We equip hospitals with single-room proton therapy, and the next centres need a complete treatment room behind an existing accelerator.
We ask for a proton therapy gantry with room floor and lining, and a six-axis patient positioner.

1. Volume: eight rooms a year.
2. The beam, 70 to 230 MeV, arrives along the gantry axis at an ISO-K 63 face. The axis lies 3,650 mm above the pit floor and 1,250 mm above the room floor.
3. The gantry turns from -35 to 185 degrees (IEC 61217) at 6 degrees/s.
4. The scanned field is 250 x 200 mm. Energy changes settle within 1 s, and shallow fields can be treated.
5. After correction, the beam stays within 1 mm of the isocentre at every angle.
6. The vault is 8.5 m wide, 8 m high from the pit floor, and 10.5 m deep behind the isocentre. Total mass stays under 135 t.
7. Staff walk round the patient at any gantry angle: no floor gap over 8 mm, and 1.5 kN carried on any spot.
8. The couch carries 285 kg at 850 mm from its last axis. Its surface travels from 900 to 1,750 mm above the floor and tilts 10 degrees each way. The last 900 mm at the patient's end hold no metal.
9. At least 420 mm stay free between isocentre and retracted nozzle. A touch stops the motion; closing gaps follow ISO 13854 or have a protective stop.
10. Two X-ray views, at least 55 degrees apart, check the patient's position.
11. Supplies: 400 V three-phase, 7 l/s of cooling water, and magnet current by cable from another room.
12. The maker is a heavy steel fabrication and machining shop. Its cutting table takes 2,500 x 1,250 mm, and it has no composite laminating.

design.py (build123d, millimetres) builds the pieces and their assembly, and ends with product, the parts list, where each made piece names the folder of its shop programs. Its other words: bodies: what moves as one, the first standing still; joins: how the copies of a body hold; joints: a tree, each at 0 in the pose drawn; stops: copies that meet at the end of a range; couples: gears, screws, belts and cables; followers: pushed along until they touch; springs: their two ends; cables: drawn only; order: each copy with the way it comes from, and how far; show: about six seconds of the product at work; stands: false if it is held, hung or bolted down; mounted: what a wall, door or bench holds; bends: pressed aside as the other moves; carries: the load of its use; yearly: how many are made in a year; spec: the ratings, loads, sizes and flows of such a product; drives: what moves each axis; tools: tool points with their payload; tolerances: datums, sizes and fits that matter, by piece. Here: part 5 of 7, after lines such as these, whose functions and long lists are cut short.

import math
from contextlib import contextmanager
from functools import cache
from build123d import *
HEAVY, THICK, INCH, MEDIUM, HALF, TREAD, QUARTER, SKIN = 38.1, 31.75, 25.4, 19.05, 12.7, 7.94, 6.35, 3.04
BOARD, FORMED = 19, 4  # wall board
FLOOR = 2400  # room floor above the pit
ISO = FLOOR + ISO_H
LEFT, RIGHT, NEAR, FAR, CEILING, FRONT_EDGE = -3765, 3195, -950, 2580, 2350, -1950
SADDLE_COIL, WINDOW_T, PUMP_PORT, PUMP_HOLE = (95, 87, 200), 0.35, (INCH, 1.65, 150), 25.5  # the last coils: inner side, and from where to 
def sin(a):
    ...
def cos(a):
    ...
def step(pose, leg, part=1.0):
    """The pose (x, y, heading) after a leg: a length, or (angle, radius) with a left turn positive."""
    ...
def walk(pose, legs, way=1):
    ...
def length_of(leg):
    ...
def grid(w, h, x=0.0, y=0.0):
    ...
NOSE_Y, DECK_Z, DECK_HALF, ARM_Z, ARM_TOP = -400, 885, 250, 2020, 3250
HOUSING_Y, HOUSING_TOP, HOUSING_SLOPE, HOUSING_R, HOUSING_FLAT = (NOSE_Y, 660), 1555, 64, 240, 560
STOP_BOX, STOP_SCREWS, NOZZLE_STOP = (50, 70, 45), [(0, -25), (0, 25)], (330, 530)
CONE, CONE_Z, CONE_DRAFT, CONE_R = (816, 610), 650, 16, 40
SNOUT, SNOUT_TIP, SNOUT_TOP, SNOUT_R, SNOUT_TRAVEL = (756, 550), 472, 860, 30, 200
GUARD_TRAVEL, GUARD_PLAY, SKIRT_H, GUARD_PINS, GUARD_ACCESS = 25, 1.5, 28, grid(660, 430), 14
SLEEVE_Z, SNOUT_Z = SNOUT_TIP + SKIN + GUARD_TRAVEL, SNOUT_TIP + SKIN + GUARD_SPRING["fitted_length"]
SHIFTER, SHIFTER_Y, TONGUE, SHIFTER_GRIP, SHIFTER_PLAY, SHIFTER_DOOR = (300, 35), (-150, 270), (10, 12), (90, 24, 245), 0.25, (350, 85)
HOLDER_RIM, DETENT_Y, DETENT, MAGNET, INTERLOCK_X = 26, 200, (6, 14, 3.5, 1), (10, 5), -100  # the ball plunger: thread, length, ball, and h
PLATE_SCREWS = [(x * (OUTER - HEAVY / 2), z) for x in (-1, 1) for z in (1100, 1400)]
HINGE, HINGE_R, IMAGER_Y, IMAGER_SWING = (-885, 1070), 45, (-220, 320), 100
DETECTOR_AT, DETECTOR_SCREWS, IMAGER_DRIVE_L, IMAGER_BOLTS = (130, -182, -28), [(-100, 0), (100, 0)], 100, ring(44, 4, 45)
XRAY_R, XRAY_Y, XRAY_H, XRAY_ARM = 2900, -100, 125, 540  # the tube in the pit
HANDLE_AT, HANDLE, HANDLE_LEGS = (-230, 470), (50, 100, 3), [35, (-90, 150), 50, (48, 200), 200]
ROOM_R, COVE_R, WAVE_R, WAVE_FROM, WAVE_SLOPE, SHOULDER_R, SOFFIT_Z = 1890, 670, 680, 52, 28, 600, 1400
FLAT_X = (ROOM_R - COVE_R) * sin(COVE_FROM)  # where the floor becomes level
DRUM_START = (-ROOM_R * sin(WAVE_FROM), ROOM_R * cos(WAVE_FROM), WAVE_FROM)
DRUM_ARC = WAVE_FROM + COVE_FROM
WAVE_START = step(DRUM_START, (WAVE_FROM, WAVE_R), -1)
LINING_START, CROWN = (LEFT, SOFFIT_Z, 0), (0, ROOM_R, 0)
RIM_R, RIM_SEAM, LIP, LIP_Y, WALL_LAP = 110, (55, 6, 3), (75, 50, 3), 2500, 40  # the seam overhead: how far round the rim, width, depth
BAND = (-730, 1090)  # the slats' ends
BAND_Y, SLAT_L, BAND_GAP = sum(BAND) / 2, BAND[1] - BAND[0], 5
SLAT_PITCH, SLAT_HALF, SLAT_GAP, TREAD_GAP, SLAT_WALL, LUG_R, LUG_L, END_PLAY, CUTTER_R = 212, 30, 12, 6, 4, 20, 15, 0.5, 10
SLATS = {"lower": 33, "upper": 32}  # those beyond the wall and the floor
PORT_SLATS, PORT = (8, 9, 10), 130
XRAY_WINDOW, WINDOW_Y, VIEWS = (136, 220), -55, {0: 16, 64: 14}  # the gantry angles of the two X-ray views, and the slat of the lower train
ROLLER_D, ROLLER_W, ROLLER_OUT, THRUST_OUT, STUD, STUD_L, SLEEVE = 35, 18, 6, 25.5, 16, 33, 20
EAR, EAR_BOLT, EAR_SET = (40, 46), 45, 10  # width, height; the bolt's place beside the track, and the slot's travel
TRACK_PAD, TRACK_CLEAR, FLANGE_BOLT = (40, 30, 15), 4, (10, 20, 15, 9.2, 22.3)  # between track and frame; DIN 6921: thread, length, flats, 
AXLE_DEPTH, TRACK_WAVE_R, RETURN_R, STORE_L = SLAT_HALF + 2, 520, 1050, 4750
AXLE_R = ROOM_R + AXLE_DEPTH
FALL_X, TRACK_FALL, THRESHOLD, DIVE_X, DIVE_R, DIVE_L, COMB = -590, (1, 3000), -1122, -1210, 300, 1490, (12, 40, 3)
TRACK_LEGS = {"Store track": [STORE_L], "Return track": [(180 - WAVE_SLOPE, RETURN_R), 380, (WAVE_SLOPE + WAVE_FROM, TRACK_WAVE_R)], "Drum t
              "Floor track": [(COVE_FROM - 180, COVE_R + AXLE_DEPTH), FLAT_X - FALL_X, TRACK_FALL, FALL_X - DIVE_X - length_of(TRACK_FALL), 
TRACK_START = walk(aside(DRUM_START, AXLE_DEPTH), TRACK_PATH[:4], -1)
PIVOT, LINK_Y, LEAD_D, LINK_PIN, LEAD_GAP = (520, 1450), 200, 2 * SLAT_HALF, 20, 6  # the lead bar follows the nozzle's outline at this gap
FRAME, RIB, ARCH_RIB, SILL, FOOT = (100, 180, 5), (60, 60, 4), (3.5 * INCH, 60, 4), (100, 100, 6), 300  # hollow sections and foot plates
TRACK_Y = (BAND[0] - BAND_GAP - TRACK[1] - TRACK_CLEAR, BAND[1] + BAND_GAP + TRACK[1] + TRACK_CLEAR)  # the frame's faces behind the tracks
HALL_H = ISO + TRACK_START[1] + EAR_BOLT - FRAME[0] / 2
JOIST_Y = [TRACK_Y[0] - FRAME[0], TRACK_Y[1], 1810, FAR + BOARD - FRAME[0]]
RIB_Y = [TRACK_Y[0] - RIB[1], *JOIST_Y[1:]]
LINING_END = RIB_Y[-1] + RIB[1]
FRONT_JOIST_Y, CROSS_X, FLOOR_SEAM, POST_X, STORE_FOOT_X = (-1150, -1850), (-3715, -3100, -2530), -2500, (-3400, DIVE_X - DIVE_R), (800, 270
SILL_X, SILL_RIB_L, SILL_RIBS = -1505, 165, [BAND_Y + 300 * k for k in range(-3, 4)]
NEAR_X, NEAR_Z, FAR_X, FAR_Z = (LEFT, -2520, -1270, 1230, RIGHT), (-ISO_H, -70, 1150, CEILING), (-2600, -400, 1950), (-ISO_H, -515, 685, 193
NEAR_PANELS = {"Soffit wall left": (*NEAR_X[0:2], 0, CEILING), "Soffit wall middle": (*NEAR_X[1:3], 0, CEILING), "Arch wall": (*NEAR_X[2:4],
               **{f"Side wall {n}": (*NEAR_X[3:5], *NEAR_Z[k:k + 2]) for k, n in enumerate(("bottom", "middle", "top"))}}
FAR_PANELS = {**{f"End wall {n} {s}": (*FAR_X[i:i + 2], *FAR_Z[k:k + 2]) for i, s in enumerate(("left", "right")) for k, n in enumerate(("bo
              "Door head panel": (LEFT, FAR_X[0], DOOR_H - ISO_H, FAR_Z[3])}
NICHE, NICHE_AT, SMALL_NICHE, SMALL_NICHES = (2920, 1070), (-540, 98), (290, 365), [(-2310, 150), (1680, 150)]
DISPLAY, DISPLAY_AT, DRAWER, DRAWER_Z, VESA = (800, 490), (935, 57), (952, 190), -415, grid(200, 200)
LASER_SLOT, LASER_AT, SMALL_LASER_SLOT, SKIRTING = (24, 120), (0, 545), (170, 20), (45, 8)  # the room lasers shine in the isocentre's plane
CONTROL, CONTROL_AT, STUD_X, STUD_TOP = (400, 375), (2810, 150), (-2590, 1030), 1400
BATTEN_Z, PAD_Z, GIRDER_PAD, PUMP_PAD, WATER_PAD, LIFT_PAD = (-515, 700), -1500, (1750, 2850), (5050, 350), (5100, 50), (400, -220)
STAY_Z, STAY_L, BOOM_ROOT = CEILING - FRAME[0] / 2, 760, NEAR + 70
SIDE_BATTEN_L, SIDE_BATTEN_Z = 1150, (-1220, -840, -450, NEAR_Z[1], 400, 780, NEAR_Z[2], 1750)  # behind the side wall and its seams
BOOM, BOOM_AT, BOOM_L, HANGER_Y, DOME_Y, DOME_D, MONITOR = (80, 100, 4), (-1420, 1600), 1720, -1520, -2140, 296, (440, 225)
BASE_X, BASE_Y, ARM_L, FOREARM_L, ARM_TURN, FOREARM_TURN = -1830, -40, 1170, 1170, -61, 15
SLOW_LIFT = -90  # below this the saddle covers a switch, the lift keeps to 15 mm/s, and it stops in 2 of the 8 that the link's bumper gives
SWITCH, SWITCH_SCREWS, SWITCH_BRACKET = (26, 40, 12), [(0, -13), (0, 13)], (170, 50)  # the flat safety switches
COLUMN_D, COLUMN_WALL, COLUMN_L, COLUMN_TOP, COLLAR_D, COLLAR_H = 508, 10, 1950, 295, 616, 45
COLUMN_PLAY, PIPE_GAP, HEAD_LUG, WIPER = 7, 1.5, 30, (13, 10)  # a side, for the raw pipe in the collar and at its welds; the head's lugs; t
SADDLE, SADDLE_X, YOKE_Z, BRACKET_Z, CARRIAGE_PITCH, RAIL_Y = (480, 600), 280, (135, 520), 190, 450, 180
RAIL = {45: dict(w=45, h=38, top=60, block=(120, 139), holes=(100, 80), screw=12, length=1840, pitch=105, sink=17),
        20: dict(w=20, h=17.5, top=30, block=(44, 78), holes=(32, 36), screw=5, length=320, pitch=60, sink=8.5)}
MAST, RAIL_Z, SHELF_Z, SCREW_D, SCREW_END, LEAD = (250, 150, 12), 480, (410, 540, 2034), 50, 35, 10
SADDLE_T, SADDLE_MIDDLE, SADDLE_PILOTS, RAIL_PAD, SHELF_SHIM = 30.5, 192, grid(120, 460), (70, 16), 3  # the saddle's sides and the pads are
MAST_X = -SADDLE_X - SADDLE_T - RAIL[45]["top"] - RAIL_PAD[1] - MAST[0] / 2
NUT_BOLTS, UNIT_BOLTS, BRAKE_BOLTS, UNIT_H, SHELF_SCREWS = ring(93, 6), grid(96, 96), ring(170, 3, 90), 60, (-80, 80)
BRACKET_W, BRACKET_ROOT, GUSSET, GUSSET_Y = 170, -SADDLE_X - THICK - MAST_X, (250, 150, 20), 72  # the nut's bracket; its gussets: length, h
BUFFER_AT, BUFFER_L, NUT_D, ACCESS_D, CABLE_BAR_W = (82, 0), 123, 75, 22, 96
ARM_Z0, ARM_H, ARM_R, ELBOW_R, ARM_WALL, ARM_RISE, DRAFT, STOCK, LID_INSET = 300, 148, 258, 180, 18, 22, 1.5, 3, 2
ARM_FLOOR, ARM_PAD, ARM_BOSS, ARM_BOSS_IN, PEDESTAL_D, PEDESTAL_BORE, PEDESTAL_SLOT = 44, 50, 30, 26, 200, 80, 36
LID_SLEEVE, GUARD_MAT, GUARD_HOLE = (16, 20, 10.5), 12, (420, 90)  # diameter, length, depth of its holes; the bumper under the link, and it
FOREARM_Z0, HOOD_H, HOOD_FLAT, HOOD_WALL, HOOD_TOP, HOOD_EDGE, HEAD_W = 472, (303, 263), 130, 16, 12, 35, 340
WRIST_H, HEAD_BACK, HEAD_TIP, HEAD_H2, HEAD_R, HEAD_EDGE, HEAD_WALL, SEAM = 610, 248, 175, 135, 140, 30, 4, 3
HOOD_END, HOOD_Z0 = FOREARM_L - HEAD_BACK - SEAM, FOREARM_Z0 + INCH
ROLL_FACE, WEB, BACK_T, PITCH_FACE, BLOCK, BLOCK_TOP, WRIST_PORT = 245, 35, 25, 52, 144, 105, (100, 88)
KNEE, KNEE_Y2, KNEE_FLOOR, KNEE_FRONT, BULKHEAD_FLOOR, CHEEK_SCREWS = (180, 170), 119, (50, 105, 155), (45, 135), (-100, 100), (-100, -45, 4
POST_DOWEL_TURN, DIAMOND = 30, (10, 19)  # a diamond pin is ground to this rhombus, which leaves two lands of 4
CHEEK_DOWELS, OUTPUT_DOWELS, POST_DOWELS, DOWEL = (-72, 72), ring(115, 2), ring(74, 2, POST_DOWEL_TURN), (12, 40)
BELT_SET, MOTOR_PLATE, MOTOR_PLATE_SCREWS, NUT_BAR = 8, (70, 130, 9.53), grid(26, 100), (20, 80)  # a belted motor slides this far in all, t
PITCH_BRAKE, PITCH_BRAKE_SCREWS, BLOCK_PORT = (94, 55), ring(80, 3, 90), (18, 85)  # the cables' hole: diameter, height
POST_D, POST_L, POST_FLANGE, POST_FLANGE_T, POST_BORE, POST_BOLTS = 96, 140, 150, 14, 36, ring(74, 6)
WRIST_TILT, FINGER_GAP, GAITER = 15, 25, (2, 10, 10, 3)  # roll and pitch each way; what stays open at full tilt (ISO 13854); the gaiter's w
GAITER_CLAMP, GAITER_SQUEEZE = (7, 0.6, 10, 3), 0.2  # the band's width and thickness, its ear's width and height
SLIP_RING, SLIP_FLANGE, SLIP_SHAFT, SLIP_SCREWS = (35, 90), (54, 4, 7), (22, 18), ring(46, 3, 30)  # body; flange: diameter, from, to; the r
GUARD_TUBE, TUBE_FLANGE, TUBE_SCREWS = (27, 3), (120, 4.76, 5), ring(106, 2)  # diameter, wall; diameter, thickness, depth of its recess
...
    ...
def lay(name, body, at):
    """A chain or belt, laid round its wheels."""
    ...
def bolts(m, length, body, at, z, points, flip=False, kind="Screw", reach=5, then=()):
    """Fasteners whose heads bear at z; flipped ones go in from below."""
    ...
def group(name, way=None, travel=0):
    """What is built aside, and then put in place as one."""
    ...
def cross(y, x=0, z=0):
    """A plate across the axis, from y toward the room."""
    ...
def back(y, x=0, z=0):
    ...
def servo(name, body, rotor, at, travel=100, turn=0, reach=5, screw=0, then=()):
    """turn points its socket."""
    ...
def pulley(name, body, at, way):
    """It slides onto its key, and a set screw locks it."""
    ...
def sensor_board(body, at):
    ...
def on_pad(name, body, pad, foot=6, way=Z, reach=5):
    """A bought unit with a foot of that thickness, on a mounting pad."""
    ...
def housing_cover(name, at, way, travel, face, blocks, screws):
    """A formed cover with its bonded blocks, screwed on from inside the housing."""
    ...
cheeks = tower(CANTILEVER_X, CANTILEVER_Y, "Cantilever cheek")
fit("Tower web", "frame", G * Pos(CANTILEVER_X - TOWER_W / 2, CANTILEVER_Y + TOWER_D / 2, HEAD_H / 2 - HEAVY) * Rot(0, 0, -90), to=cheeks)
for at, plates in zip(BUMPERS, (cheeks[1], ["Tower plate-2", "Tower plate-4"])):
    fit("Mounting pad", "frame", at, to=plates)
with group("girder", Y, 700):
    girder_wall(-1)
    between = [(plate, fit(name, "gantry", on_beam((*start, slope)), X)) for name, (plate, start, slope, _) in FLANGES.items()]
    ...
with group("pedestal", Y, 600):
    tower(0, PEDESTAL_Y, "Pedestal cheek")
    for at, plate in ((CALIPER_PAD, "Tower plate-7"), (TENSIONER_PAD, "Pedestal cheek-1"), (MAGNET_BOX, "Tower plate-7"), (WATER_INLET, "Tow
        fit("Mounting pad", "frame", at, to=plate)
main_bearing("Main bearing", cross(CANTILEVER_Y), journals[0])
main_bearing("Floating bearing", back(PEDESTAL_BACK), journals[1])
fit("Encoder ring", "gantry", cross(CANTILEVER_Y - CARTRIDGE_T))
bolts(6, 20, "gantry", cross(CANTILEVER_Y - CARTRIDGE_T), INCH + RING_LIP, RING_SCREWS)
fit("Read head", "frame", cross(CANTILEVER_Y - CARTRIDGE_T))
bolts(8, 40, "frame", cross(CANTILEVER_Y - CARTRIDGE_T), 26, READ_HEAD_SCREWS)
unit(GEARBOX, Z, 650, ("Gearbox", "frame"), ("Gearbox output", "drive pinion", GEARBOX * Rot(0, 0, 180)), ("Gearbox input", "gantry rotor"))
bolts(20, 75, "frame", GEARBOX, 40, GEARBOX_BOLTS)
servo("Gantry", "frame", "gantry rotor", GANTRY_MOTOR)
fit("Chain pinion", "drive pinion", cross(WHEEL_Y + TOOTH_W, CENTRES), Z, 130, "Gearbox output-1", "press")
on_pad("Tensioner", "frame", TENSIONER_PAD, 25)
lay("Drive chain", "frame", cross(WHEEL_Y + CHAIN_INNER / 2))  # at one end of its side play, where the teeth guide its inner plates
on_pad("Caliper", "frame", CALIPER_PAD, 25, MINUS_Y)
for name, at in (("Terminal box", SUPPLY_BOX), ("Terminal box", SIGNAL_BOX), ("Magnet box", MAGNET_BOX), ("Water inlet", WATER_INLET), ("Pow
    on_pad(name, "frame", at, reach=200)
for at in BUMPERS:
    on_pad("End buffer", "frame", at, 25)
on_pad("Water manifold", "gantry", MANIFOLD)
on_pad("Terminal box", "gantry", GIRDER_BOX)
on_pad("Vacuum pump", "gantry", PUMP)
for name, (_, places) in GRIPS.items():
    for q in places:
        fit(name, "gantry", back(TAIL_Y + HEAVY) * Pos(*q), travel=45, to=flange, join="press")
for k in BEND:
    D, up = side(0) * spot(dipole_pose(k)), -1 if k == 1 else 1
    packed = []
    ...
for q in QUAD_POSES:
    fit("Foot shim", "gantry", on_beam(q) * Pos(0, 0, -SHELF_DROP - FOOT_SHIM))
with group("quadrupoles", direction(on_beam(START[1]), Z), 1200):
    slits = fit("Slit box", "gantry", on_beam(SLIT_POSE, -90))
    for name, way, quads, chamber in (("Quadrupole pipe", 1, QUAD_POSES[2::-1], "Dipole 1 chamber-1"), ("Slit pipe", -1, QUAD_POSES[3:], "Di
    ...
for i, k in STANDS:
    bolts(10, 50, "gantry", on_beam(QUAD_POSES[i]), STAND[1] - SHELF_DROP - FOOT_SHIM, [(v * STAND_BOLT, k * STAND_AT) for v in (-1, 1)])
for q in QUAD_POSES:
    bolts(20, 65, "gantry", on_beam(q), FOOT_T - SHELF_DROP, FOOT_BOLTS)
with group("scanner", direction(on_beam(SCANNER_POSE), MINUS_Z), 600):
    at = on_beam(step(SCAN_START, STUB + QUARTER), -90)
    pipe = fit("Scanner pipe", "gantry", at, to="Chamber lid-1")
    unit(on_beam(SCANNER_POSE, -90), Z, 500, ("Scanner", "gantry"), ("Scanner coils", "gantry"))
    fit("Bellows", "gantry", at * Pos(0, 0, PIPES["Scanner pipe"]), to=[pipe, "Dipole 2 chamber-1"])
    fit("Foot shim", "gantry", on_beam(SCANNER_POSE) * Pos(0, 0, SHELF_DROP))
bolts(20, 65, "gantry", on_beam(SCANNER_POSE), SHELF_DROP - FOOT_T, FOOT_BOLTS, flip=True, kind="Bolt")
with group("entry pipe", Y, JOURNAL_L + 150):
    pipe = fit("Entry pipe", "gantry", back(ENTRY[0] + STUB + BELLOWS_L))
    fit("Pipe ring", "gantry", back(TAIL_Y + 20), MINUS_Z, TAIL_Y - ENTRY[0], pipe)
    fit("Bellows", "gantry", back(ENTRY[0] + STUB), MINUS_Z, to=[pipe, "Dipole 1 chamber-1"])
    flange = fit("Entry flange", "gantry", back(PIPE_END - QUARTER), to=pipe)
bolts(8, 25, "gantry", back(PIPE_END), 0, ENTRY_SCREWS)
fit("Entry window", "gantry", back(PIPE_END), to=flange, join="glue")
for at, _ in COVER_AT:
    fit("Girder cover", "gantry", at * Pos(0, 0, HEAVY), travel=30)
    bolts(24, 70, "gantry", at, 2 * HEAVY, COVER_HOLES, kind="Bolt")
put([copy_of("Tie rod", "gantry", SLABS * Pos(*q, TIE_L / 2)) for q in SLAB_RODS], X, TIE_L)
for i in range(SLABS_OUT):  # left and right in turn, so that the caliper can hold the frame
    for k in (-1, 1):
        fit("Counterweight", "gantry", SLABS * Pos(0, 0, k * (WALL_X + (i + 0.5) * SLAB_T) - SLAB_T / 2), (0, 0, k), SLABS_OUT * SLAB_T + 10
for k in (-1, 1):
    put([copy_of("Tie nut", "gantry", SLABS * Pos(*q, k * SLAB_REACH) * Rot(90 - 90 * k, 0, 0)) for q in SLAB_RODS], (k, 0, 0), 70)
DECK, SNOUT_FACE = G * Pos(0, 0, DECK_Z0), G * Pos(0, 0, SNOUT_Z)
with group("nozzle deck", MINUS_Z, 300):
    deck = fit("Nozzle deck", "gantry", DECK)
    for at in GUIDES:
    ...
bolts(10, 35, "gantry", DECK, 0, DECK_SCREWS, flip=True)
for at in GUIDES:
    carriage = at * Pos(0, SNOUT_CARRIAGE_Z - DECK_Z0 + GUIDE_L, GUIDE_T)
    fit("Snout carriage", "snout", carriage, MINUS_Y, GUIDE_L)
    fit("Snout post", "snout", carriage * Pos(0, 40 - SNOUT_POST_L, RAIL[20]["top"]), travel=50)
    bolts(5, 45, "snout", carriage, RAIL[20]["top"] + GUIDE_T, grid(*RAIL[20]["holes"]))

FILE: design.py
SNOUT_FLOOR, GUARD = SNOUT_FACE * Pos(0, 0, QUARTER), G * Pos(0, 0, SNOUT_TIP)
DETENTS = [SNOUT_FLOOR * Pos(k * GROOVE_X, DETENT_Y, TONGUE[1] / 2) * Rot(0, -90 * k, 0) for k in (-1, 1)]
with group("guard"):
    plate = fit("Touch guard", "guard", GUARD)
    skirt = fit("Guard skirt", "guard", GUARD * Pos(0, 0, SKIN), to=plate)
    fit("Guard skirt", "guard", GUARD * Pos(0, 0, SKIN) * Rot(0, 0, 180), to=[plate, skirt])
    fit("Guard window", "guard", GUARD * Pos(0, 0, -WINDOW_T), MINUS_Z, to=plate, join="glue")
with group("snout", MINUS_Z, 450):
    face = fit("Snout face", "snout", SNOUT_FACE)
    sleeve = fit("Snout sleeve", "snout", G * Pos(0, 0, SLEEVE_Z), to=face)
    fit("Snout back", "snout", cross(SNOUT[1] / 2), MINUS_Z, to=sleeve)
    with group("shifter holder", Z, 400):
        fit("Shifter holder", "snout", SNOUT_FLOOR)
        with group("range shifter", Y, SHIFTER_Y[1] - SHIFTER_Y[0] + 20):
            shifter = fit("Range shifter", "shifter", SNOUT_FLOOR)
            fit("Coded magnet", "shifter", SNOUT_FLOOR * Pos(MAGNET_AT[0], SHIFTER_Y[0] + MAGNET[1], MAGNET_AT[1]) * XZ, travel=20, to=shifter, join="glue")
        for k, at in enumerate(DETENTS):
            unit(at, MINUS_Z, HOLDER_RIM + 5, ("Ball plunger", "snout"), ("Plunger ball", f"detent {k + 1}"))
    bolts(5, 25, "snout", SNOUT_FLOOR, MEDIUM, HOLDER_SCREWS)
    fit("Shifter switch", "snout", SNOUT_FLOOR * spot(INTERLOCK) * Pos(0, 0, MEDIUM), travel=400)
    bolts(4, 30, "snout", SNOUT_FACE, 0, INTERLOCK_SCREWS, flip=True)
    put([copy_of("Safety switch", "snout", SNOUT_FLOOR * spot(pose)) for pose in GUARD_SWITCHES], Z, 400)
    bolts(4, 12, "snout", SNOUT_FACE, 0, GUARD_SWITCH_SCREWS, flip=True)
    put([copy_of("Guard pin", "guard", GUARD * Pos(*q, SKIN)) for q in GUARD_PINS], Z, 400)
    put([copy_of("Guard spring", "snout", GUARD * Pos(*q, SKIN)) for q in GUARD_PINS], MINUS_Z, 50)
    put(["@guard"], MINUS_Z, 50)
    bolts(4, 12, "guard", GUARD, 0, GUARD_PINS, True, "Countersunk screw")
bolts(6, 20, "snout", SNOUT_FACE, 0, FACE_SCREWS, True, "Countersunk screw", reach=SNOUT_Z - SNOUT_TIP)

# ---- Nozzle housing, imager and shrouds
floor = fit("Housing floor", "gantry", G * Pos(0, 0, HOUSING_Z), MINUS_Z, 500)
flanks = [fit(name, "gantry", at, (1, -0.3, 0), 150, floor) for name, at in (("Right flank", cross(HOUSING_Y[1])), ("Left flank", back(HOUSING_Y[0])))]
front = fit("Housing front", "gantry", cross(NOSE_Y), to=[floor, *flanks])
bolts(8, 20, "gantry", cross(NOSE_Y), SKIN, PLATE_SCREWS)
pad = fit("Handle pad", "gantry", G * Pos(0, 0, HOUSING_Z + SKIN), Y, 400, floor)
rear = fit("Housing rear", "gantry", back(HOUSING_Y[1]), MINUS_Y, 100, [floor, pad, *flanks])
bolts(8, 16, "gantry", back(HOUSING_Y[1]), SKIN, CLEAT_SCREWS)
HANDLE_ROOT = cross(HANDLE_AT[1], HANDLE_AT[0], HOUSING_Z)
handle = fit("Nozzle handle", "gantry", HANDLE_ROOT, MINUS_Y, to=floor)
fit("Handle cap", "gantry", HANDLE_ROOT * spot(walk((0, 0, -90), HANDLE_LEGS)) * YZ, to=handle)
housing_cover("Front shroud", cross(NOSE_Y - SKIN - RIM_GAP), MINUS_Y, 100, cross(NOSE_Y - SKIN), SHROUD_BLOCKS, SHROUD_SCREWS)
housing_cover("Nozzle cone", G * Pos(0, 0, CONE_Z - RIM_GAP), MINUS_Z, 500, G * Pos(0, 0, HOUSING_Z) * ABOUT, CONE_BLOCKS, CONE_SCREWS)
NOZZLE_STOP_AT = G * Pos(*NOZZLE_STOP, HOUSING_Z) * FLIP
fit("Stop button", "gantry", NOZZLE_STOP_AT)
bolts(5, 12, "gantry", NOZZLE_STOP_AT, -SKIN, STOP_SCREWS, flip=True)
IMAGER_DRIVE, IMAGER_FAR, IMAGER_NEAR = back(IMAGER_BRACKET_Y[1] + HALF, *HINGE), cross(IMAGER_Y[1], *HINGE), cross(IMAGER_Y[0] + QUARTER, *HINGE)
unit(IMAGER_DRIVE, Z, 50, ("Imager drive", "gantry"), ("Imager output", "imager"))
bolts(5, 20, "gantry", IMAGER_DRIVE, -HALF, IMAGER_BOLTS, flip=True)
with group("imager", (-1, 0, -1), 200):
    shell = fit("Imager shell", "imager", IMAGER_FAR)
    fit("Imager drive end", "imager", IMAGER_FAR, MINUS_Z, to=shell)
    fit("Imager pivot end", "imager", IMAGER_NEAR, to=shell)
    fit("Detector", "imager", IMAGER_FAR * Pos(0, 0, QUARTER + DETECTOR_PLAY) * spot(DETECTOR_AT), Y, 200)
    bolts(5, 16, "imager", IMAGER_FAR, 0, moved(DETECTOR_AT, DETECTOR_SCREWS), True, "Countersunk screw")
    bolts(5, 16, "imager", IMAGER_NEAR, QUARTER, moved(DETECTOR_AT, DETECTOR_SCREWS), kind="Countersunk screw")
bolts(5, 16, "imager", IMAGER_FAR, 0, IMAGER_BOLTS, True, "Countersunk screw")
fit("Imager pin", "gantry", cross(IMAGER_BRACKET_Y[0] - 8, *HINGE), travel=25)

# ---- Push links, by which the nozzle pushes and draws the two trains of slats. They change their length with the gantry's angle, so that the floor stays closed against it
AXLES = {train: axles(train, 0) for train in SLATS}
TRAIN_BODIES = {train: [f"{train} link", *[f"{train} slat {k + 1}" for k in range(n)]] for train, n in SLATS.items()}
LEADS = {train: G * Pos(points[1][0], BAND_Y, points[1][1]) * Rot(0, -headings(points)[0], 0) for train, points in AXLES.items()}
for train, way in zip(SLATS, (1, -1)):
    for v in (-1, 1):
        at = LEADS[train] * Pos(0, v * LINK_Y)
        put([copy_of("Push link", f"{train} link", at * Pos(-link_length(train, 0), 0) * Rot(-90 * v, 0, 0)), copy_of("Push rod", f"{train} bar", at * YZ)], (way * cos(HOUSING_SLOPE), 0, sin(HOUSING_SLOPE)), 250)
        fit("Link pin", "gantry", G * Pos(way * PIVOT[0], BAND_Y + v * (LINK_Y - MEDIUM / 2 - END_PLAY + 20), PIVOT[1]) * Rot(-90 * v, 0, 0), travel=45)

# ---- Couch robot: lift and column
PIT, BASE = Pos(BASE_X + MAST_X, BASE_Y, 0), Pos(BASE_X, BASE_Y, FLOOR)
COLUMN, LIFT_BOX = Pos(BASE_X, BASE_Y, COLUMN_Z0), PIT * Pos(*LIFT_PAD, THICK)
RAILS = [PIT * Pos(MAST[0] / 2 + RAIL_PAD[1], k * RAIL_Y) * YZ for k in (-1, 1)]
SHOULDER_AT, NUT = BASE * Pos(0, 0, ARM_Z0 - SHOULDER["z"]), PIT * Pos(0, 0, COLUMN_Z0 + BRACKET_Z)
SHOULDER_MOTOR = SHOULDER_AT * Pos(SHOULDER["motor"], 0)
SLOW_SWITCH = Pos(BASE_X - SADDLE_X - SADDLE_T / 2, BASE_Y - RAIL_Y - MAST[1] / 2, COLUMN_Z0 + SLOW_LIFT) * XZ * ABOUT


def screw_bearing(at):
    _, inner = unit(at, Z, 70, ("Screw bearing", "frame"), ("Screw bearing ring", "lift screw"))
    JOINS.append([inner, "Ball screw-1", "press"])
    bolts(12, 45, "frame", at, 20, UNIT_BOLTS)
    fit("Buffer", "frame", at * Pos(*BUFFER_AT), travel=25)

with group("lift", Z, 200):
    base = fit("Lift base", "frame", PIT)
    masts = [fit("Near mast", "frame", PIT * Pos(0, -RAIL_Y, THICK), to=base)]
    shelves = [fit(name, "frame", PIT * Pos(0, 0, z), Y, to=masts) for name, z in zip(("Motor shelf", "Bearing shelf"), SHELF_Z)]
    masts.append(fit("Far mast", "frame", PIT * Pos(0, RAIL_Y, THICK), Y, to=[base, *shelves]))  # it is set against the shelves
    for at, mast in zip(RAILS, masts):
        fit("Rail pad", "frame", at * Pos(0, RAIL_Z, -RAIL_PAD[1]), to=mast)
    fit("Switch bracket", "frame", SLOW_SWITCH, MINUS_Z, to=masts[0])
    fit("Safety switch", "frame", SLOW_SWITCH, travel=20)
    bolts(4, 12, "frame", SLOW_SWITCH, -QUARTER, SWITCH_SCREWS, flip=True)
    fit("Mounting pad", "frame", LIFT_BOX, to=base)
    on_pad("Terminal box", "frame", LIFT_BOX)
    for at in RAILS:
        fit("Lift rail", "frame", at * Pos(0, RAIL_Z))
        bolts(12, 40, "frame", at * Pos(0, RAIL_Z), RAIL[45]["h"] - RAIL[45]["sink"], rail_holes(45))
    screw_bearing(PIT * Pos(0, 0, SHELF_Z[1] + THICK))
    unit(PIT, Z, 200, ("Ball screw", "lift screw"), ("Ball nut", "column", NUT))
    fit("Coupling", "lift screw", PIT * Pos(0, 0, SCREW_Z[0] - 35), MINUS_Z, 150, "Ball screw-1", "press")
JOINS.append([servo("Lift", "frame", "lift screw", PIT * Pos(0, 0, SHELF_Z[0]), 90, -90, then=[(-400, 0, 0)])[1], "Coupling-1", "press"])
with group("column", Z, FLOOR - COLUMN_Z0):
    column = fit("Column", "column", COLUMN)
    fit("Column head", "column", BASE * Pos(0, 0, HEAD_PLATE_Z - THICK), Z, 200, column)
    yokes = [fit("Column yoke", "column", COLUMN * Pos(0, 0, z), MINUS_X, to=column) for z in YOKE_Z]
    saddle = fit("Saddle", "column", COLUMN * Pos(-SADDLE_X - SADDLE_T, 0, SADDLE[1] / 2) * YZ, MINUS_Z, to=yokes)
    bracket = fit("Nut bracket", "column", NUT, MINUS_X, to=saddle)
    for k in (-1, 1):
        fit("Bracket gusset", "column", NUT * Pos(BRACKET_ROOT, k * GUSSET_Y + HALF / 2, THICK) * XZ, MINUS_X, to=[bracket, saddle])
    for at in RAILS:
        for k in (-1, 1):
            carriage = at * Pos(0, COLUMN_Z0 + (SADDLE[1] + k * CARRIAGE_PITCH) / 2)
            fit("Lift carriage", "column", carriage, MINUS_Z)
            bolts(10, 40, "column", carriage, RAIL[45]["top"] - 15, grid(*RAIL[45]["holes"]), flip=True)
    bar = fit("Cable bar", "column", COLUMN * Pos(0, 0, -HALF), MINUS_Z, to=column)
    fit("Cable grip", "column", COLUMN, travel=45, to=bar, join="press")
with group("shoulder drive", Z, 400):  # the motor passes through the column's head, so reducer and motor go in and come out as one
    unit(SHOULDER_AT, Z, 200, ("Shoulder reducer", "column"), ("Shoulder output", "first link", SHOULDER_AT * Rot(0, 0, ARM_TURN)), ("Shoulder input", "shoulder rotor", SHOULDER_MOTOR))
    servo("Shoulder", "column", "shoulder rotor", SHOULDER_MOTOR)
bolts(12, 120, "column", SHOULDER_AT, SHOULDER["steps"][1][1], SHOULDER["case"], reach=120)
for q in NUT_BOLTS:
    bolts(10, 40, "column", NUT, -16, [q], flip=True, reach=20, then=[(-300, 0, 0)] * (q[0] < SCREW_D / 2))
TOP_SHELF = PIT * Pos(0, 0, SHELF_Z[2])
with group("brake shelf", Z, 600):
    fit("Brake shelf", "frame", TOP_SHELF)
    screw_bearing(TOP_SHELF * FLIP)
    JOINS.append([unit(TOP_SHELF * Pos(0, 0, THICK), Z, 50, ("Lift brake", "frame"), ("Brake rotor", "lift screw"))[1], "Ball screw-1", "press"])
    bolts(8, 30, "frame", TOP_SHELF, THICK + 12, BRAKE_BOLTS)
for k in (-1, 1):
    fit("Shelf shim", "frame", TOP_SHELF * XZ * Pos(0, THICK / 2, k * (MAST_GAP - SHELF_SHIM) / 2 - SHELF_SHIM / 2), MINUS_X, MAST[0])
    bolts(12, 35, "frame", TOP_SHELF * XZ, k * (MAST_GAP / 2 + MAST[2]), [(x, THICK / 2) for x in SHELF_SCREWS], k < 0, reach=MAST[1])

# ---- The room's frame
def post(name, x, y, turn=0, way=MINUS_X, to=()):
    """A post on its foot; the section's long side lies along y until it is turned."""
    return fit(name, "frame", Pos(x, y, HALF) * Rot(0, 0, turn), way, 250, [fit("Post foot", "frame", Pos(x, y, 0), travel=5), *to])


def beam(name, x, y, z, turn=0, way=Y, to=(), travel=50):
    """A section along x; its long side stands upright until it is turned."""
    return fit(name, "frame", Pos(x, y, z) * YZ * Rot(0, 0, turn), way, travel, to)


JOIST_Z, MIDDLE, EAVES, DECKING = POST_TOP_Z + FRAME[1] / 2, (LEFT + RIGHT) / 2, (LEFT - FRAME[0] / 2, RIGHT + FRAME[0] / 2), Pos(0, 0, FLOOR - TREAD)
HALL, JOISTS, RIBS = {}, [], []
for name, k, y in (("near", -1, TRACK_Y[0]), ("far", 1, TRACK_Y[1])):
    out, tops = y + k * FRAME[1] / 2, []
    for x in EAVES:
        HALL[name, x, 0] = post("Hall post", x, out, way=(0, k, 0))
        HALL[name, x, 1] = fit("Hall post", "frame", Pos(x, out, (HALL_H + HALF) / 2), to=HALL[name, x, 0])
    for x, start in zip(EAVES, (LEFT - FRAME[0], MIDDLE)):
        tops.append(beam("Hall beam", start, out, HALL_H + FRAME[0] / 2, 90, X, [HALL[name, x, 1], *tops]))
    HALL[name, "beams"] = tops
    HALL[name, "feet"] = [post("Track foot", x, y + k * FRAME[0] / 2, 90, (k, 0, 0)) for x in STORE_FOOT_X]
    under = HALL[name, "post"] = post("Floor post", POST_X[1], y + k * FRAME[0] / 2, 90, (k, 0, 0))
    JOISTS.append(beam("Floor joist", LEFT, y + k * FRAME[0] / 2, JOIST_Z, 0, (k, 0, 0), [HALL[name, EAVES[0], 0], under], 250))
for y in JOIST_Y[2:]:
    JOISTS.append(beam("Floor joist", LEFT, y + FRAME[0] / 2, JOIST_Z, to=[post("Floor post", x, y + FRAME[0] / 2, 90) for x in POST_X]))
JOIST_CAPS = [beam("Joist cap", FLAT_X - QUARTER, y + FRAME[0] / 2, JOIST_Z, 0, Z, joist) for y, joist in zip(JOIST_Y, JOISTS)]
CROSS_JOISTS = [fit("Cross joist", "frame", Pos(x, TRACK_Y[1], JOIST_Z) * XZ, Y, 200, JOISTS[:2]) for x in CROSS_X]
with group("threshold", Z, 200):
    sill = fit("Threshold beam", "frame", DECKING * Pos(SILL_X, TRACK_Y[1], -SILL[1] / 2) * XZ, to=JOISTS[:2])
    ribs = [fit("Threshold rib", "frame", DECKING * Pos(SILL_X + SILL[0] / 2, y) * XZ, X, to=sill) for y in SILL_RIBS]
    threshold = fit("Threshold plate", "frame", DECKING, to=[sill, *ribs])
fit("Threshold edge", "frame", Pos(THRESHOLD, BAND[1], FLOOR) * XZ, Y, 30, threshold, "glue")
fit("Robot floor", "frame", DECKING, Z, 400, [*masts, CROSS_JOISTS[2], sill])
for k in range(2):
    fit("Door floor", "frame", DECKING * Pos(0, k * (BAND_Y - BAND[0] + BAND_GAP)), to=CROSS_JOISTS[:3])
with group("collar", Z, 400):
    fit("Wiper", "frame", BASE * Pos(0, 0, COLLAR_H - WIPER[1]), to=fit("Collar", "frame", BASE), join="press")
for q in COLLAR_SCREWS:
    bolts(8, 25, "frame", BASE, -TREAD, [q], flip=True, reach=250, then=[(-60, math.copysign(1400, q[1]), 0)])
for i, y in enumerate(RIB_Y):
    name = ("near", "far", None, None)[i]
    way, travel = MINUS_Z if i in (1, 2) else Z, 250 if name else 70
    over = fit("Over rib", "frame", cross(y + RIB[1]), way, travel, [HALL[name, EAVES[0], 1]] if name else [])
    RIBS.append((over, fit("Side rib", "frame", cross(y + RIB[1]), way, travel, [over, JOIST_CAPS[i]])))
fit("Soffit beam", "frame", cross(FAR + BOARD, EAVES[0], SOFFIT_Z + FRAME[0] - FRAME[1] / 2), MINUS_X, to=[HALL["far", EAVES[0], 1], RIBS[2][0], RIBS[3][0]])
post("Corner post", EAVES[0], FAR + BOARD + FRAME[1] / 2, to=["Soffit beam-1"])
wall_rail = []
for x, start in zip(EAVES, (LEFT, MIDDLE)):
    wall_rail.append(beam("Long beam", start, TRACK_Y[0] - FRAME[1] / 2, ISO + CEILING - FRAME[0] / 2, 90, Y, [HALL["near", x, 1], *wall_rail]))
fit("Rib hanger", "frame", G * Pos(0, RIB_Y[0] + RIB[1] / 2, RIB_OUT), MINUS_Y, to=[RIBS[0][0], wall_rail[1]])
beam("Rib stay", RIB_OUT, RIB_Y[0] + RIB[1] / 2, ISO, 0, MINUS_X, [RIBS[0][1], HALL["near", EAVES[1], 1]])
stay = beam("Track stay", LEFT, TRACK_Y[1] + RIB[1] / 2, ISO + STAY_Z, to=HALL["far", EAVES[0], 1])
SIDE_BATTENS = {z: beam("Side batten", RIGHT - SIDE_BATTEN_L, NEAR + SKIN + RIB[1] / 2, ISO + z, 0, MINUS_X, HALL["near", EAVES[1], int(ISO + z > HALL_H / 2)]) for z in SIDE_BATTEN_Z}
boom_post = fit("Boom post", "frame", G * Pos(BOOM_AT[0], BOOM_ROOT - RIB[1] / 2, BOOM_AT[1] + BOOM[1] / 2), MINUS_Y, to=wall_rail[0])

# ---- The tracks, on pads of the finished frame. Each ear: how far along its track, on which side, and the member behind it
TRACK_PARTS = [*TRACK_LEGS, "Store track"]
TRACK_FROM = [sum(length_of(leg) for part in TRACK_PARTS[:i] for leg in TRACK_LEGS[part]) for i in range(len(TRACK_PARTS))]
for i, (name, k) in enumerate((("near", -1), ("far", 1))):
    ears = [[(s, -1, HALL[name, "beams"][TRACK_START[0] - s > MIDDLE]) for s in range(250, STORE_L, 1400)],
            [(RETURN_R * math.acos((STAY_Z - TRACK_START[1] + RETURN_R) / (RETURN_R + EAR_BOLT)), -1, (wall_rail[0], stay)[i])],
            [(s, 1, RIBS[i][s > length_of((WAVE_FROM, AXLE_R))]) for s in range(150, 5600, 1080)],
            [(400, 1, RIBS[i][1]), *[(s, 1, JOISTS[i]) for s in range(900, 3000, 660)], (4250, 1, HALL[name, "post"])],
            [(x - on_track(TRACK_FROM[-1])[0], -1, foot) for x, foot in zip(STORE_FOOT_X, HALL[name, "feet"])]]
    y, before = TRACK_Y[i] - k * TRACK_CLEAR, ()
    for j, (part, start) in enumerate(zip(TRACK_PARTS, TRACK_FROM)):
        places = [cross(y) * spot(track_pose(start + s)) * Rot(0, 0, 90 - 90 * v) * Rot(0, 90 - 90 * k, 0) * Pos(0, 0, TRACK_PAD[2] - TRACK_CLEAR) for s, v, _ in ears[j]]
        for at, (_, _, member) in zip(places, ears[j]):
            fit("Track pad", "frame", at * Pos(0, EAR_BOLT, -TRACK_PAD[2]), travel=20, to=member)
        straight = part == "Store track"
        with group(f"{name} track {j + 1}", (0, -k, 0), 15):
            before = fit(part if straight else f"{part} {name}", "frame", cross(y) * spot(track_pose(start)) * Rot(180 * (straight and k < 0), 0, 0), to=before)
            for at in places:
                fit("Track ear", "frame", at, Y, 10, before)
        put([copy_of("Flange bolt", "frame", at * Pos(0, EAR_BOLT, QUARTER)) for at in places], (0, -k, 0), FLANGE_BOLT[1] + 15)
housing_cover("Rear shroud", back(HOUSING_Y[1] + SKIN + RIM_GAP), MINUS_Z, 1100, back(HOUSING_Y[1] + SKIN), SHROUD_BLOCKS, SHROUD_SCREWS)

# ---- The two trains of slats. Each is pinned together outside and run in at its store's open end, until the push rods can be screwed into its lead bar
for train, names in TRAIN_BODIES.items():
    points = AXLES[train]
    with group(f"{train} train"):
        bar = fit("Lead bar", f"{train} bar", LEADS[train] * XZ)
        for name, v, y in (("Front filler", -1, HOUSING_Y[0] - SKIN), ("Rear filler", 1, HOUSING_Y[1] + SKIN)):
            fit(name, f"{train} bar", LEADS[train] * Pos(-LEAD_D / 2, y - BAND_Y) * (ABOUT if v > 0 else Rot(0, 0, 180)), X, to=bar)
        for k, ((x, z), h) in enumerate(zip(points[1:], headings(points)[1:]), 1):
            at = G * Pos(x, BAND_Y, z) * Rot(0, -h, 0) * Rot(180 * (train == "lower"), 0, 0)
            slat = fit("Lead slat" if k == 1 else "Window slat" if train == "lower" and k in VIEWS.values() else "Slat", names[k], at, X, 80)
            if train == "lower" and k in PORT_SLATS:
                fit("Slat port", names[k], at * Pos((SLAT_PITCH + SLAT_BACK + SLAT_HALF) / 2, BAND_Y, SLAT_HALF), to=slat, join="glue")
        for v in (-1, 1):
            put([copy_of("Track roller", body, G * Pos(x, BAND_Y + v * SLAT_L / 2, z) * Rot(-90 * v, 0, 0)) for body, (x, z) in zip([f"{train} bar", *names[1:]], points[1:])], (0, v, 0), STUD_L + 5)
    ORDER[-1].append({"put": [f"@{train} train"], "in_place": "threaded"})

(x, z), = moved((*HINGE, -IMAGER_SWING), [DETECTOR_AT[:2]])
XRAY_AIM, XRAY_PAD_Y, XRAY_TUBES = math.degrees(math.atan2(z, x)), XRAY_Y - XRAY_H - INCH, []
for g in VIEWS:
    x, z, aim = step((0, 0, XRAY_AIM - g), -XRAY_R)
    XRAY_TUBES.append(back(XRAY_PAD_Y, x, z) * Rot(0, 0, 270 - aim))
    under = post("Tube post", x, XRAY_PAD_Y - XRAY_ARM - FRAME[0] / 2, 90, MINUS_Y)
    fit("Mounting pad", "frame", XRAY_TUBES[-1], to=fit("Tube arm", "frame", cross(XRAY_PAD_Y, x, z), MINUS_Z, to=under))
    on_pad("Xray tube", "frame", XRAY_TUBES[-1])

# ---- Linings, floor plates, walls and fittings
RIMS = [fit(name, "frame", cross(BAND[0] - BAND_GAP), Z, 200, rib, "glue") for name, rib in zip(("Over rim", "Side rim"), RIBS[0])]
for k, held in enumerate(([RIBS[3][0], RIBS[2][0]], [RIBS[1][0]], [])):
    soffit = fit("Soffit", "frame", cross(LINING_END - k * LININGS["Soffit"][0]) * spot(LINING_START), MINUS_Y, 200, held, "glue")
JOINS.extend([soffit, other, "weld"] for other in (RIMS[0], "Soffit-2"))
fit("Wave lining", "frame", cross(LINING_END) * spot(WAVE_START), MINUS_Y, 500, [over for over, _ in RIBS[1:]], "glue")
for i, inward in enumerate(((600, 0, -1500), (-900, 0, -1400), (-400, 0, 0))):
    for k in range(2):
        at = cross(LINING_END - k * LINING_W / 2) * spot(step(DRUM_START, (-DRUM_ARC, ROOM_R), i / 3))
        fit("Drum lining", "frame", at, MINUS_Y, 60, RIBS[3 - 2 * k][i > 0], "glue", [inward])
fit("Cove lining", "frame", cross(LINING_END) * spot(step(DRUM_START, (-DRUM_ARC, ROOM_R))), MINUS_Y, 300, [rib for _, rib in RIBS[1:]], "glue")
fit("Over lip", "frame", cross(LIP_Y + LIP[1]), MINUS_Z, 130, ["Soffit-1", "Wave lining-1", "Drum lining-1"], "glue")
fit("Side lip", "frame", cross(LIP_Y + LIP[1]), MINUS_Z, 130, ["Drum lining-3", "Drum lining-5"], "glue")
for k in (3, 2, 1, 0):
    fit("Far floor", "frame", DECKING * Pos(k * (FLAT_X - LEFT) / 4, 0), Z, 400, JOISTS[1:] + [threshold] * (k == 2), then=[(10, -3000, 0)])
FRONT_JOISTS = []
for y in FRONT_JOIST_Y:
    under = [post("Floor post", x, y, 90) for x in (POST_X[0], MIDDLE, STORE_FOOT_X[1] - FOOT - 20)]
    FRONT_JOISTS.append([beam("Long beam", x, y, JOIST_Z, 0, MINUS_X, under[i:i + 2]) for i, x in enumerate((LEFT, MIDDLE))])
for k in range(2):
    fit("Front floor", "frame", DECKING * Pos(k * (FLAT_X - LEFT) / 2, 0), MINUS_Y, to=[JOISTS[0], threshold, *[pair[k] for pair in FRONT_JOISTS]])
fit("Corner floor", "frame", DECKING, MINUS_Y, to=[pair[1] for pair in FRONT_JOISTS])
STUDS = [fit("Wall stud", "frame", Pos(x, FAR + BOARD + RIB[1] / 2, POST_TOP_Z), Y, 70, JOISTS[3]) for x in STUD_X]
for z in BATTEN_Z:
    beam("Wall batten", STUD_X[0] + RIB[0] / 2, FAR + BOARD + RIB[1] / 2, ISO + z, 0, X, STUDS, 70)
for name, (x0, x1, _, _) in FAR_PANELS.items():
    fit(name, "frame", cross(FAR + BOARD), Z, 15, [stud for stud, x in zip(STUDS, STUD_X) if x0 - RIB[0] / 2 < x < x1 + RIB[0] / 2], "glue")
fit("Door", "frame", Pos(LEFT, FAR, FLOOR) * XZ, Z, 100, STUDS[0], "glue")
for k, (face, wall) in enumerate(((back(FAR + BOARD, *NICHE_AT), "End wall middle left-1"), (cross(FAR + 2 * BOARD, *NICHE_AT), "End wall middle right-1"))):
    fit(("Niche back", "Laser niche back")[k], "frame", face, (0, 0, 1 - 2 * k), 100, wall, "glue")
    fit(("Small niche back", "Small laser niche back")[k], "frame", back(FAR + BOARD, *SMALL_NICHES[k]), Z, 100, wall, "glue")
    fit("Skirting", "frame", Pos(FAR_X[0] + k * SKIRTING_L, FAR - SKIRTING[1] / 2, FLOOR + SKIRTING[0] / 2) * YZ * Rot(0, 0, 90), Y, to=wall.replace("middle", "bottom"), join="glue")
    screen = cross(FAR + BOARD, *NICHE_AT) * Pos((2 * k - 1) * DISPLAY_AT[0], DISPLAY_AT[1])
    fit("Display", "frame", screen)
    bolts(6, 30, "frame", screen, -BOARD, VESA, flip=True)
for k in (-1, 0, 1):
    fit("Drawer front", "frame", cross(FAR + BOARD, *NICHE_AT) * Pos(k * (DRAWER[0] + 6), DRAWER_Z), to=("Niche back-1", "Laser niche back-1")[k > 0], join="glue")
fit("Laser window", "frame", back(FAR + 2 * BOARD, *LASER_AT) * Rot(0, 0, 90), to="Laser niche back-1", join="glue")
fit("Laser window", "frame", back(FAR + 2 * BOARD, SMALL_NICHES[1][0]), to="Small laser niche back-1", join="glue")
for name, (x0, x1, z0, z1) in NEAR_PANELS.items():
    battens = [batten for z, batten in SIDE_BATTENS.items() if x1 == RIGHT and z0 <= z <= z1]
    fit(name, "frame", cross(NEAR + SKIN), to=[RIMS[x1 > 0], *[wall_rail[x1 > 0]] * (z1 == CEILING), *battens], join="glue")
fit("Control panel", "frame", cross(NEAR, *CONTROL_AT), to="Side wall middle-1", join="glue")
BOOM_UNDER = G * Pos(BOOM_AT[0], 0, BOOM_AT[1] - BOOM[1] / 2)
with group("boom", MINUS_Y, 100):
    boom = fit("Boom", "frame", cross(BOOM_ROOT, *BOOM_AT), to=boom_post)
    fit("Boom cap", "frame", cross(BOOM_ROOT - BOOM_L, *BOOM_AT), to=boom)
    hanger = fit("Hanger", "frame", BOOM_UNDER * Pos(0, HANGER_Y, BOOM[1]), to=boom)
    unit(BOOM_UNDER * Pos(0, DOME_Y), MINUS_Z, 100, ("Dome housing", "frame"), ("Dome", "frame"))
    fit("Room monitor", "frame", BOOM_UNDER * Pos(0, HANGER_Y), MINUS_Z)
    bolts(8, 20, "frame", BOOM_UNDER, BOOM[2], BOOM_SCREWS, reach=BOOM[1])
fit("Hanger arm", "frame", cross(TRACK_Y[0], BOOM_AT[0], CEILING + RIB[1] / 2), Y, to=[hanger, wall_rail[0]])

# ---- Couch robot: links, wrist and top
ARM = BASE * Rot(0, 0, ARM_TURN)
ARM_END = ARM * Pos(ARM_L, 0)
FOREARM = ARM_END * Rot(0, 0, FOREARM_TURN - ARM_TURN)
HEAD = FOREARM * Pos(FOREARM_L, 0, WRIST_H)
COUCH_AT = FOREARM * Pos(FOREARM_L, 0) * Rot(0, 0, -FOREARM_TURN)
ELBOW_LIFT = Pos(0, 0, PEDESTAL_Z[1] + ELBOW["z"]) * FLIP
ELBOW_AT, ROLL_AT, PITCH_AT = FOREARM * ELBOW_LIFT, FOREARM * Pos(BULKHEAD_X, 0, WRIST_H) * YZ, HEAD * Pos(0, CHEEK_Y - WEB / 2) * Rot(-90, 0, 0)
ELBOW_MOTOR, PITCH_MOTOR, HEAD_BACK_AT = ELBOW_AT * Pos(ELBOW["motor"], 0), PITCH_AT * Pos(-BELT["Pitch"][4], 0, WEB + MOTOR_PLATE[2]) * FLIP, ROLL_AT * Pos(0, 0, WRIST["z"])
COUPLER_AT, POST = COUCH_AT * Pos(0, 0, COUPLER_TOP - THICK), HEAD * Pos(0, 0, BLOCK_TOP)
YAW_MOTOR_AT, PITCH_BRAKE_AT, COUCH_STOP_AT = COUPLER_AT * Pos(*YAW_MOTOR), PITCH_AT * Pos(0, 0, BRAKE_Z) * Rot(0, 0, 180), COUCH_AT * Pos(*COUCH_STOP, COUCH_Z0) * FLIP
link = fit("First link", "first link", ARM * Pos(0, 0, ARM_Z0))

fit("Link guard", "first link", ARM * Pos(0, 0, ARM_Z0), MINUS_Z, to=link, join="glue")
for q in LID_SCREWS:
    fit("Lid sleeve", "first link", ARM * Pos(*q, ARM_Z0 + ARM_H - LID_SLEEVE[1] / 2), travel=20, to=link, join="press")
bolts(16, 80, "first link", ARM, ARM_Z0 + ARM_PAD, SHOULDER["out"], reach=ARM_H)
fit("Elbow pedestal", "first link", ARM_END * Pos(0, 0, PEDESTAL_Z[0]), travel=120)
fit("Link lid", "first link", ARM * Pos(0, 0, ARM_Z0 + ARM_H))
bolts(8, 50, "first link", ARM, ARM_Z0 + ARM_H + MEDIUM, LID_SCREWS, kind="Countersunk screw")
with group("arm", Z, 100):
    floor = fit("Forearm floor", "forearm", FOREARM * Pos(0, 0, FOREARM_Z0))
    for q in HOOD_DOWELS:
        fit("Dowel", "forearm", FOREARM * Pos(*q, HOOD_Z0 - DOWEL[1] / 2), to=floor, join="press")
    unit(ELBOW_AT, MINUS_Z, 50, ("Elbow reducer", "forearm"), ("Elbow output", "first link", ARM_END * ELBOW_LIFT), ("Elbow input", "elbow rotor", ELBOW_MOTOR))
    bolts(10, 100, "forearm", ELBOW_AT, 15, ELBOW["case"], flip=True)
    servo("Elbow", "forearm", "elbow rotor", ELBOW_MOTOR)
    fit("Roll bulkhead", "forearm", ROLL_AT, Y)
    for k in (-1, 1):
        fit("Knee", "forearm", FOREARM * Pos(BULKHEAD_X, k * KNEE_Y2 - INCH / 2, HOOD_Z0) * XZ * ABOUT, Y)
    bolts(12, 30, "forearm", FOREARM, FOREARM_Z0 + 13, KNEE_SCREWS, flip=True)
    bolts(12, 55, "forearm", ROLL_AT, WEB, BULKHEAD_SCREWS)
    unit(ROLL_AT, Z, 100, ("Wrist reducer", "forearm"), ("Wrist output", "head"), ("Wrist input", "roll rotor"))
    bolts(8, 60, "forearm", ROLL_AT, WRIST["steps"][1][1], WRIST["case"])
    servo("Wrist", "forearm", "roll rotor", ROLL_AT, reach=SERVO["Wrist"][1] + 10)
    sensor_board("forearm", FOREARM * Pos(ARM_BOARD_X, 0, HOOD_Z0))
    fit("Forearm hood", "forearm", FOREARM * Pos(0, 0, HOOD_Z0), travel=300)
    bolts(10, 40, "forearm", FOREARM, FOREARM_Z0 + 11, HOOD_SCREWS, flip=True)
    with group("head", direction(HEAD, X), 50):
        fit("Head back", "head", HEAD_BACK_AT)
        for z in CHEEK_DOWELS:
            fit("Dowel", "head", HEAD_BACK_AT * Pos(CHEEK_Y, z, BACK_T - DOWEL[1] / 2), to="Head back-1", join="press")
        for q in OUTPUT_DOWELS:
            fit("Diamond pin", "head", HEAD_BACK_AT * Pos(*q) * FLIP, to="Head back-1", join="press")
        fit("Pitch cheek", "head", PITCH_AT, X)
        bolts(12, 30, "head", HEAD_BACK_AT, 13, [(CHEEK_Y, z) for z in CHEEK_SCREWS], flip=True)
    bolts(12, 45, "head", HEAD_BACK_AT, BACK_T, WRIST["out"])
    unit(PITCH_AT, Z, 100, ("Wrist reducer", "head"), ("Wrist output", "post"), ("Pitch input", "pitch input"))
    bolts(8, 60, "head", PITCH_AT, WRIST["steps"][1][1], WRIST["case"])
    with group("pitch motor", direction(PITCH_AT, Z), 100):
        fit("Motor plate", "head", PITCH_MOTOR)
        servo("Wrist", "head", "pitch rotor", PITCH_MOTOR, screw=16)
    bolts(6, 25, "head", PITCH_MOTOR, 0, MOTOR_PLATE_SCREWS, flip=True)
    pulley("Pitch pulley", "pitch rotor", PITCH_AT * Pos(-BELT["Pitch"][4], 0, -26), MINUS_Z)
    pulley("Pitch input pulley", "pitch input", PITCH_AT * Pos(0, 0, -26), MINUS_Z)
    lay("Pitch belt", "head", PITCH_AT * Pos(0, 0, -25) * Rot(0, 0, 180))
    with group("pitch block", direction(PITCH_AT, Z), 150):
        pitch_block = fit("Pitch block", "post", PITCH_AT * Pos(0, 0, WRIST["z"]) * Rot(0, 0, 180))
        for q in OUTPUT_DOWELS:
            fit("Diamond pin", "post", PITCH_AT * Pos(*q, WRIST["z"]) * FLIP, to=pitch_block, join="press")
        fit("Dowel", "post", POST * Pos(*POST_DOWELS[0], -DOWEL[1] / 2), to=pitch_block, join="press")
        fit("Diamond pin", "post", POST * spot((*POST_DOWELS[1], POST_DOWEL_TURN)), to=pitch_block, join="press")
    bolts(12, 120, "post", PITCH_AT, BRAKE_Z, WRIST["out"])
    JOINS.append([unit(PITCH_BRAKE_AT, Z, 50, ("Pitch brake", "post"), ("Pitch brake rotor", "pitch input", PITCH_AT * Pos(0, 0, BRAKE_Z)))[1], "Pitch input-1", "press"])
    bolts(5, 45, "post", PITCH_BRAKE_AT, PITCH_BRAKE[1] - 20, PITCH_BRAKE_SCREWS)
    fit("Head cover", "head", HEAD, X, 450)
    bolts(5, 16, "head", HEAD, -HEAD_H2, [(BACK_T / 2 - ROLL_FACE, y) for y in COVER_SCREWS], True, "Countersunk screw")
    gaiter = fit("Wrist gaiter", "post", HEAD * Pos(0, 0, HEAD_H2), travel=30)
    fit("Gaiter clamp", "post", HEAD * Pos(0, 0, HEAD_H2 + 2 * GAITER[2] - GAITER_CLAMP[0] - 0.5) * Rot(0, 0, 135), travel=20, to=gaiter, join="crimp")
    with group("wrist post", Z, 70):
        fit("Wrist post", "post", POST, to=gaiter, join="crimp")
        _, slip_rotor = unit(POST, MINUS_Z, POST_L, ("Slip ring", "post"), ("Slip rotor", "couch"))
        bolts(3, 8, "post", POST, SLIP_FLANGE[1], SLIP_SCREWS, flip=True)
    bolts(12, 150, "post", POST, POST_L - 13, POST_BOLTS)
    with group("coupler", Z, 60):
        fit("Coupler plate", "couch", COUPLER_AT)
        with group("yaw reducer", MINUS_Z, 50):
            unit(COUPLER_AT * FLIP, Z, 50, ("Yaw reducer", "couch"), ("Yaw output", "post", COUPLER_AT * Rot(0, 0, FOREARM_TURN) * FLIP), ("Yaw input", "yaw input"))
            pulley("Yaw pulley", "yaw input", COUPLER_AT * Pos(0, 0, 7), Z)
        bolts(8, 40, "couch", COUPLER_AT, THICK - 9, YAW["case"])
        with group("yaw motor", MINUS_Z, 50):
            unit(YAW_MOTOR_AT, MINUS_Z, 50, ("Yaw motor", "couch", YAW_MOTOR_AT * Rot(0, 0, 90)), ("Yaw rotor", "yaw rotor"))
            pulley("Yaw motor pulley", "yaw rotor", YAW_MOTOR_AT * Pos(0, 0, 7), Z)
        for k in (-1, 1):
            fit("Nut bar", "couch", YAW_MOTOR_AT * Pos(k * YAW_BOLT, 0, THICK))
        bolts(6, 50, "couch", YAW_MOTOR_AT, -SERVO_FLANGE["Yaw"], SERVO_BOLTS["Yaw"], flip=True)
        lay("Yaw belt", "couch", COUPLER_AT * Pos(0, 0, 8) * Rot(0, 0, 90))
        fit("Coupler cover", "couch", COUCH_AT * Pos(0, 0, COUPLER_Z0), MINUS_Z, 150)
        for k in (-1, 1):
            bolts(5, 16, "couch", COUPLER_AT * YZ, k * COUPLER[0] / 2, [(COUPLER_Y, THICK / 2)], k < 0, "Countersunk screw")
    for q in YAW["out"]:
        bolts(8, 25, "post", POST, POST_L - POST_FLANGE_T, [q], flip=True, reach=15, then=[[round(4 * v, 2) for v in direction(POST, (*q, 0))]])
    with group("guard tube", Z, POST_L + 10):
        tube = fit("Guard tube", "couch", POST * Pos(0, 0, TUBE_Z[0]), to=slip_rotor, join="press")
        fit("Tube flange", "couch", COUPLER_AT * Pos(0, 0, THICK - TUBE_FLANGE[2]), travel=10, to=tube)
    bolts(4, 12, "couch", COUPLER_AT, THICK - TUBE_FLANGE[2] + TUBE_FLANGE[1], TUBE_SCREWS, kind="Countersunk screw")
    fit("Force sensor", "couch", COUPLER_AT * Pos(0, 0, THICK))
    bolts(8, 30, "couch", COUPLER_AT, THICK + SENSOR_H - 12, SENSOR_BASE)
bolts(16, 160, "first link", ARM_END, ARM_Z0 + ARM_RISE + 17, ELBOW["out"], flip=True, reach=25)
with group("couch adapter", Z, 100):
    fit("Couch adapter", "couch", COUCH_AT * Pos(0, 0, COUCH_Z0))
    fit("Stop button", "couch", COUCH_STOP_AT)
    bolts(5, 35, "couch", COUCH_STOP_AT, -INCH, STOP_SCREWS, True, "Countersunk screw")
bolts(10, 40, "couch", COUCH_AT, COUCH_Z0 + INCH, SENSOR_HUB, kind="Countersunk screw")
fit("Couch top", "couch", COUCH_AT * Pos(0, 0, COUCH_Z0))
for k in (-1, 1):
    bolts(12, 50, "couch", COUCH_AT, COUCH_Z0, [q for q in COUPLER_BOLTS if k * q[0] > 0], True, "Countersunk screw", then=[(300 * k, 0, 0)])

if __name__ == "__main__":
    assembly = Compound(children=[
        *[at * make_tower_foot() for at in AT["Tower foot"]],  # Tower foot
        *[at * make_tower_plate() for at in AT["Tower plate"]],  # Tower plate
        *[at * make_tower_web() for at in AT["Tower web"]],  # Tower web
        *[at * make_tower_buttress() for at in AT["Tower buttress"]],  # Tower buttress
        *[at * make_cantilever_cheek() for at in AT["Cantilever cheek"]],  # Cantilever cheek
        *[at * make_mounting_pad() for at in AT["Mounting pad"]],  # Mounting pad
        *[at * make_side_plate("Nose plate") for at in AT["Nose plate"]],  # Nose plate
        *[at * make_side_plate("Arm plate") for at in AT["Arm plate"]],  # Arm plate
        *[at * make_side_plate("Crown plate") for at in AT["Crown plate"]],  # Crown plate
        *[at * make_side_plate("Knee plate") for at in AT["Knee plate"]],  # Knee plate
        *[at * make_side_plate("Body plate") for at in AT["Body plate"]],  # Body plate
        *[at * make_side_plate("Tail plate") for at in AT["Tail plate"]],  # Tail plate
        *[at * make_side_plate("Keel plate") for at in AT["Keel plate"]],  # Keel plate
        *[at * make_girder_flange("Arm flange") for at in AT["Arm flange"]],  # Arm flange
        *[at * make_girder_flange("Knee flange") for at in AT["Knee flange"]],  # Knee flange
        *[at * make_girder_flange("Breast flange") for at in AT["Breast flange"]],  # Breast flange
        *[at * make_girder_flange("Bulkhead flange") for at in AT["Bulkhead flange"]],  # Bulkhead flange
        *[at * make_girder_flange("Body flange") for at in AT["Body flange"]],  # Body flange
        *[at * make_girder_flange("Tail flange") for at in AT["Tail flange"]],  # Tail flange
        *[at * make_batten() for at in AT["Batten"]],  # Batten
        *[at * make_magnet_shelf() for at in AT["Magnet shelf"]],  # Magnet shelf
        *[at * make_bulkhead() for at in AT["Bulkhead"]],  # Bulkhead
        *[at * make_cover_rail() for at in AT["Cover rail"]],  # Cover rail
        *[at * make_drum_flange() for at in AT["Drum flange"]],  # Drum flange
        *[at * make_drum_shell() for at in AT["Drum shell"]],  # Drum shell
        *[at * make_brake_disc() for at in AT["Brake disc"]],  # Brake disc
        *[at * make_drum_arc(True) for at in AT["Bed cheek"]],  # Bed cheek
        *[at * make_drum_bed() for at in AT["Drum bed"]],  # Drum bed
        *[at * make_drum_arc(False) for at in AT["Lane guide"]],  # Lane guide
        *[at * make_hub("Front hub") for at in AT["Front hub"]],  # Front hub
        *[at * make_hub("Rear hub") for at in AT["Rear hub"]],  # Rear hub
        *[at * make_bearing_sleeve(HALF) for at in AT["Bearing collar"]],  # Bearing collar
        *[at * make_bearing_sleeve() for at in AT["Bearing sleeve"]],  # Bearing sleeve
        *[at * make_journal() for at in AT["Journal"]],  # Journal
        *[at * make_wheel_spacer() for at in AT["Wheel spacer"]],  # Wheel spacer
        *[at * make_chain_wheel() for at in AT["Chain wheel"]],  # Chain wheel
        *[at * make_hex_bolt(24, 150) for at in AT["Bolt M24x150"]],  # Bolt M24x150
        *[at * make_housing_cleat() for at in AT["Housing cleat"]],  # Housing cleat
        *[at * make_link_lug() for at in AT["Link lug"]],  # Link lug
        *[at * make_imager_bracket(False) for at in AT["Pivot bracket"]],  # Pivot bracket
        *[at * make_imager_bracket(True) for at in AT["Drive bracket"]],  # Drive bracket
        *[at * make_pedestal_cheek() for at in AT["Pedestal cheek"]],  # Pedestal cheek
        *[at * make_main_bearing() for at in AT["Main bearing"]],  # Main bearing
        *[at * make_main_bearing_ring() for at in AT["Main bearing ring"]],  # Main bearing ring
        *[at * make_hex_bolt(24, 80) for at in AT["Bolt M24x80"]],  # Bolt M24x80
        *[at * make_end_plate() for at in AT["End plate"]],  # End plate
        *[at * make_screw(20, 60) for at in AT["Screw M20x60"]],  # Screw M20x60
        *[at * make_main_bearing(5) for at in AT["Floating bearing"]],  # Floating bearing
        *[at * make_main_bearing_ring() for at in AT["Floating bearing ring"]],  # Floating bearing ring
        *[at * make_encoder_ring() for at in AT["Encoder ring"]],  # Encoder ring
        *[at * make_screw(6, 20) for at in AT["Screw M6x20"]],  # Screw M6x20
        *[at * make_read_head() for at in AT["Read head"]],  # Read head
        *[at * make_screw(8, 40) for at in AT["Screw M8x40"]],  # Screw M8x40
        *[at * make_gearbox() for at in AT["Gearbox"]],  # Gearbox
        *[at * make_gearbox_output() for at in AT["Gearbox output"]],  # Gearbox output
        *[at * make_gearbox_input() for at in AT["Gearbox input"]],  # Gearbox input
        *[at * make_screw(20, 75) for at in AT["Screw M20x75"]],  # Screw M20x75
        *[at * make_servo("Gantry") for at in AT["Gantry motor"]],  # Gantry motor
        *[at * make_rotor("Gantry") for at in AT["Gantry rotor"]],  # Gantry rotor
        *[at * make_screw(12, 50) for at in AT["Screw M12x50"]],  # Screw M12x50
        *[at * make_chain_pinion() for at in AT["Chain pinion"]],  # Chain pinion
        *[at * make_tensioner() for at in AT["Tensioner"]],  # Tensioner
        *[at * make_screw(16, 45) for at in AT["Screw M16x45"]],  # Screw M16x45
        *[at * make_chain() for at in AT["Drive chain"]],  # Drive chain
        *[at * make_caliper() for at in AT["Caliper"]],  # Caliper
        *[at * make_terminal_box() for at in AT["Terminal box"]],  # Terminal box
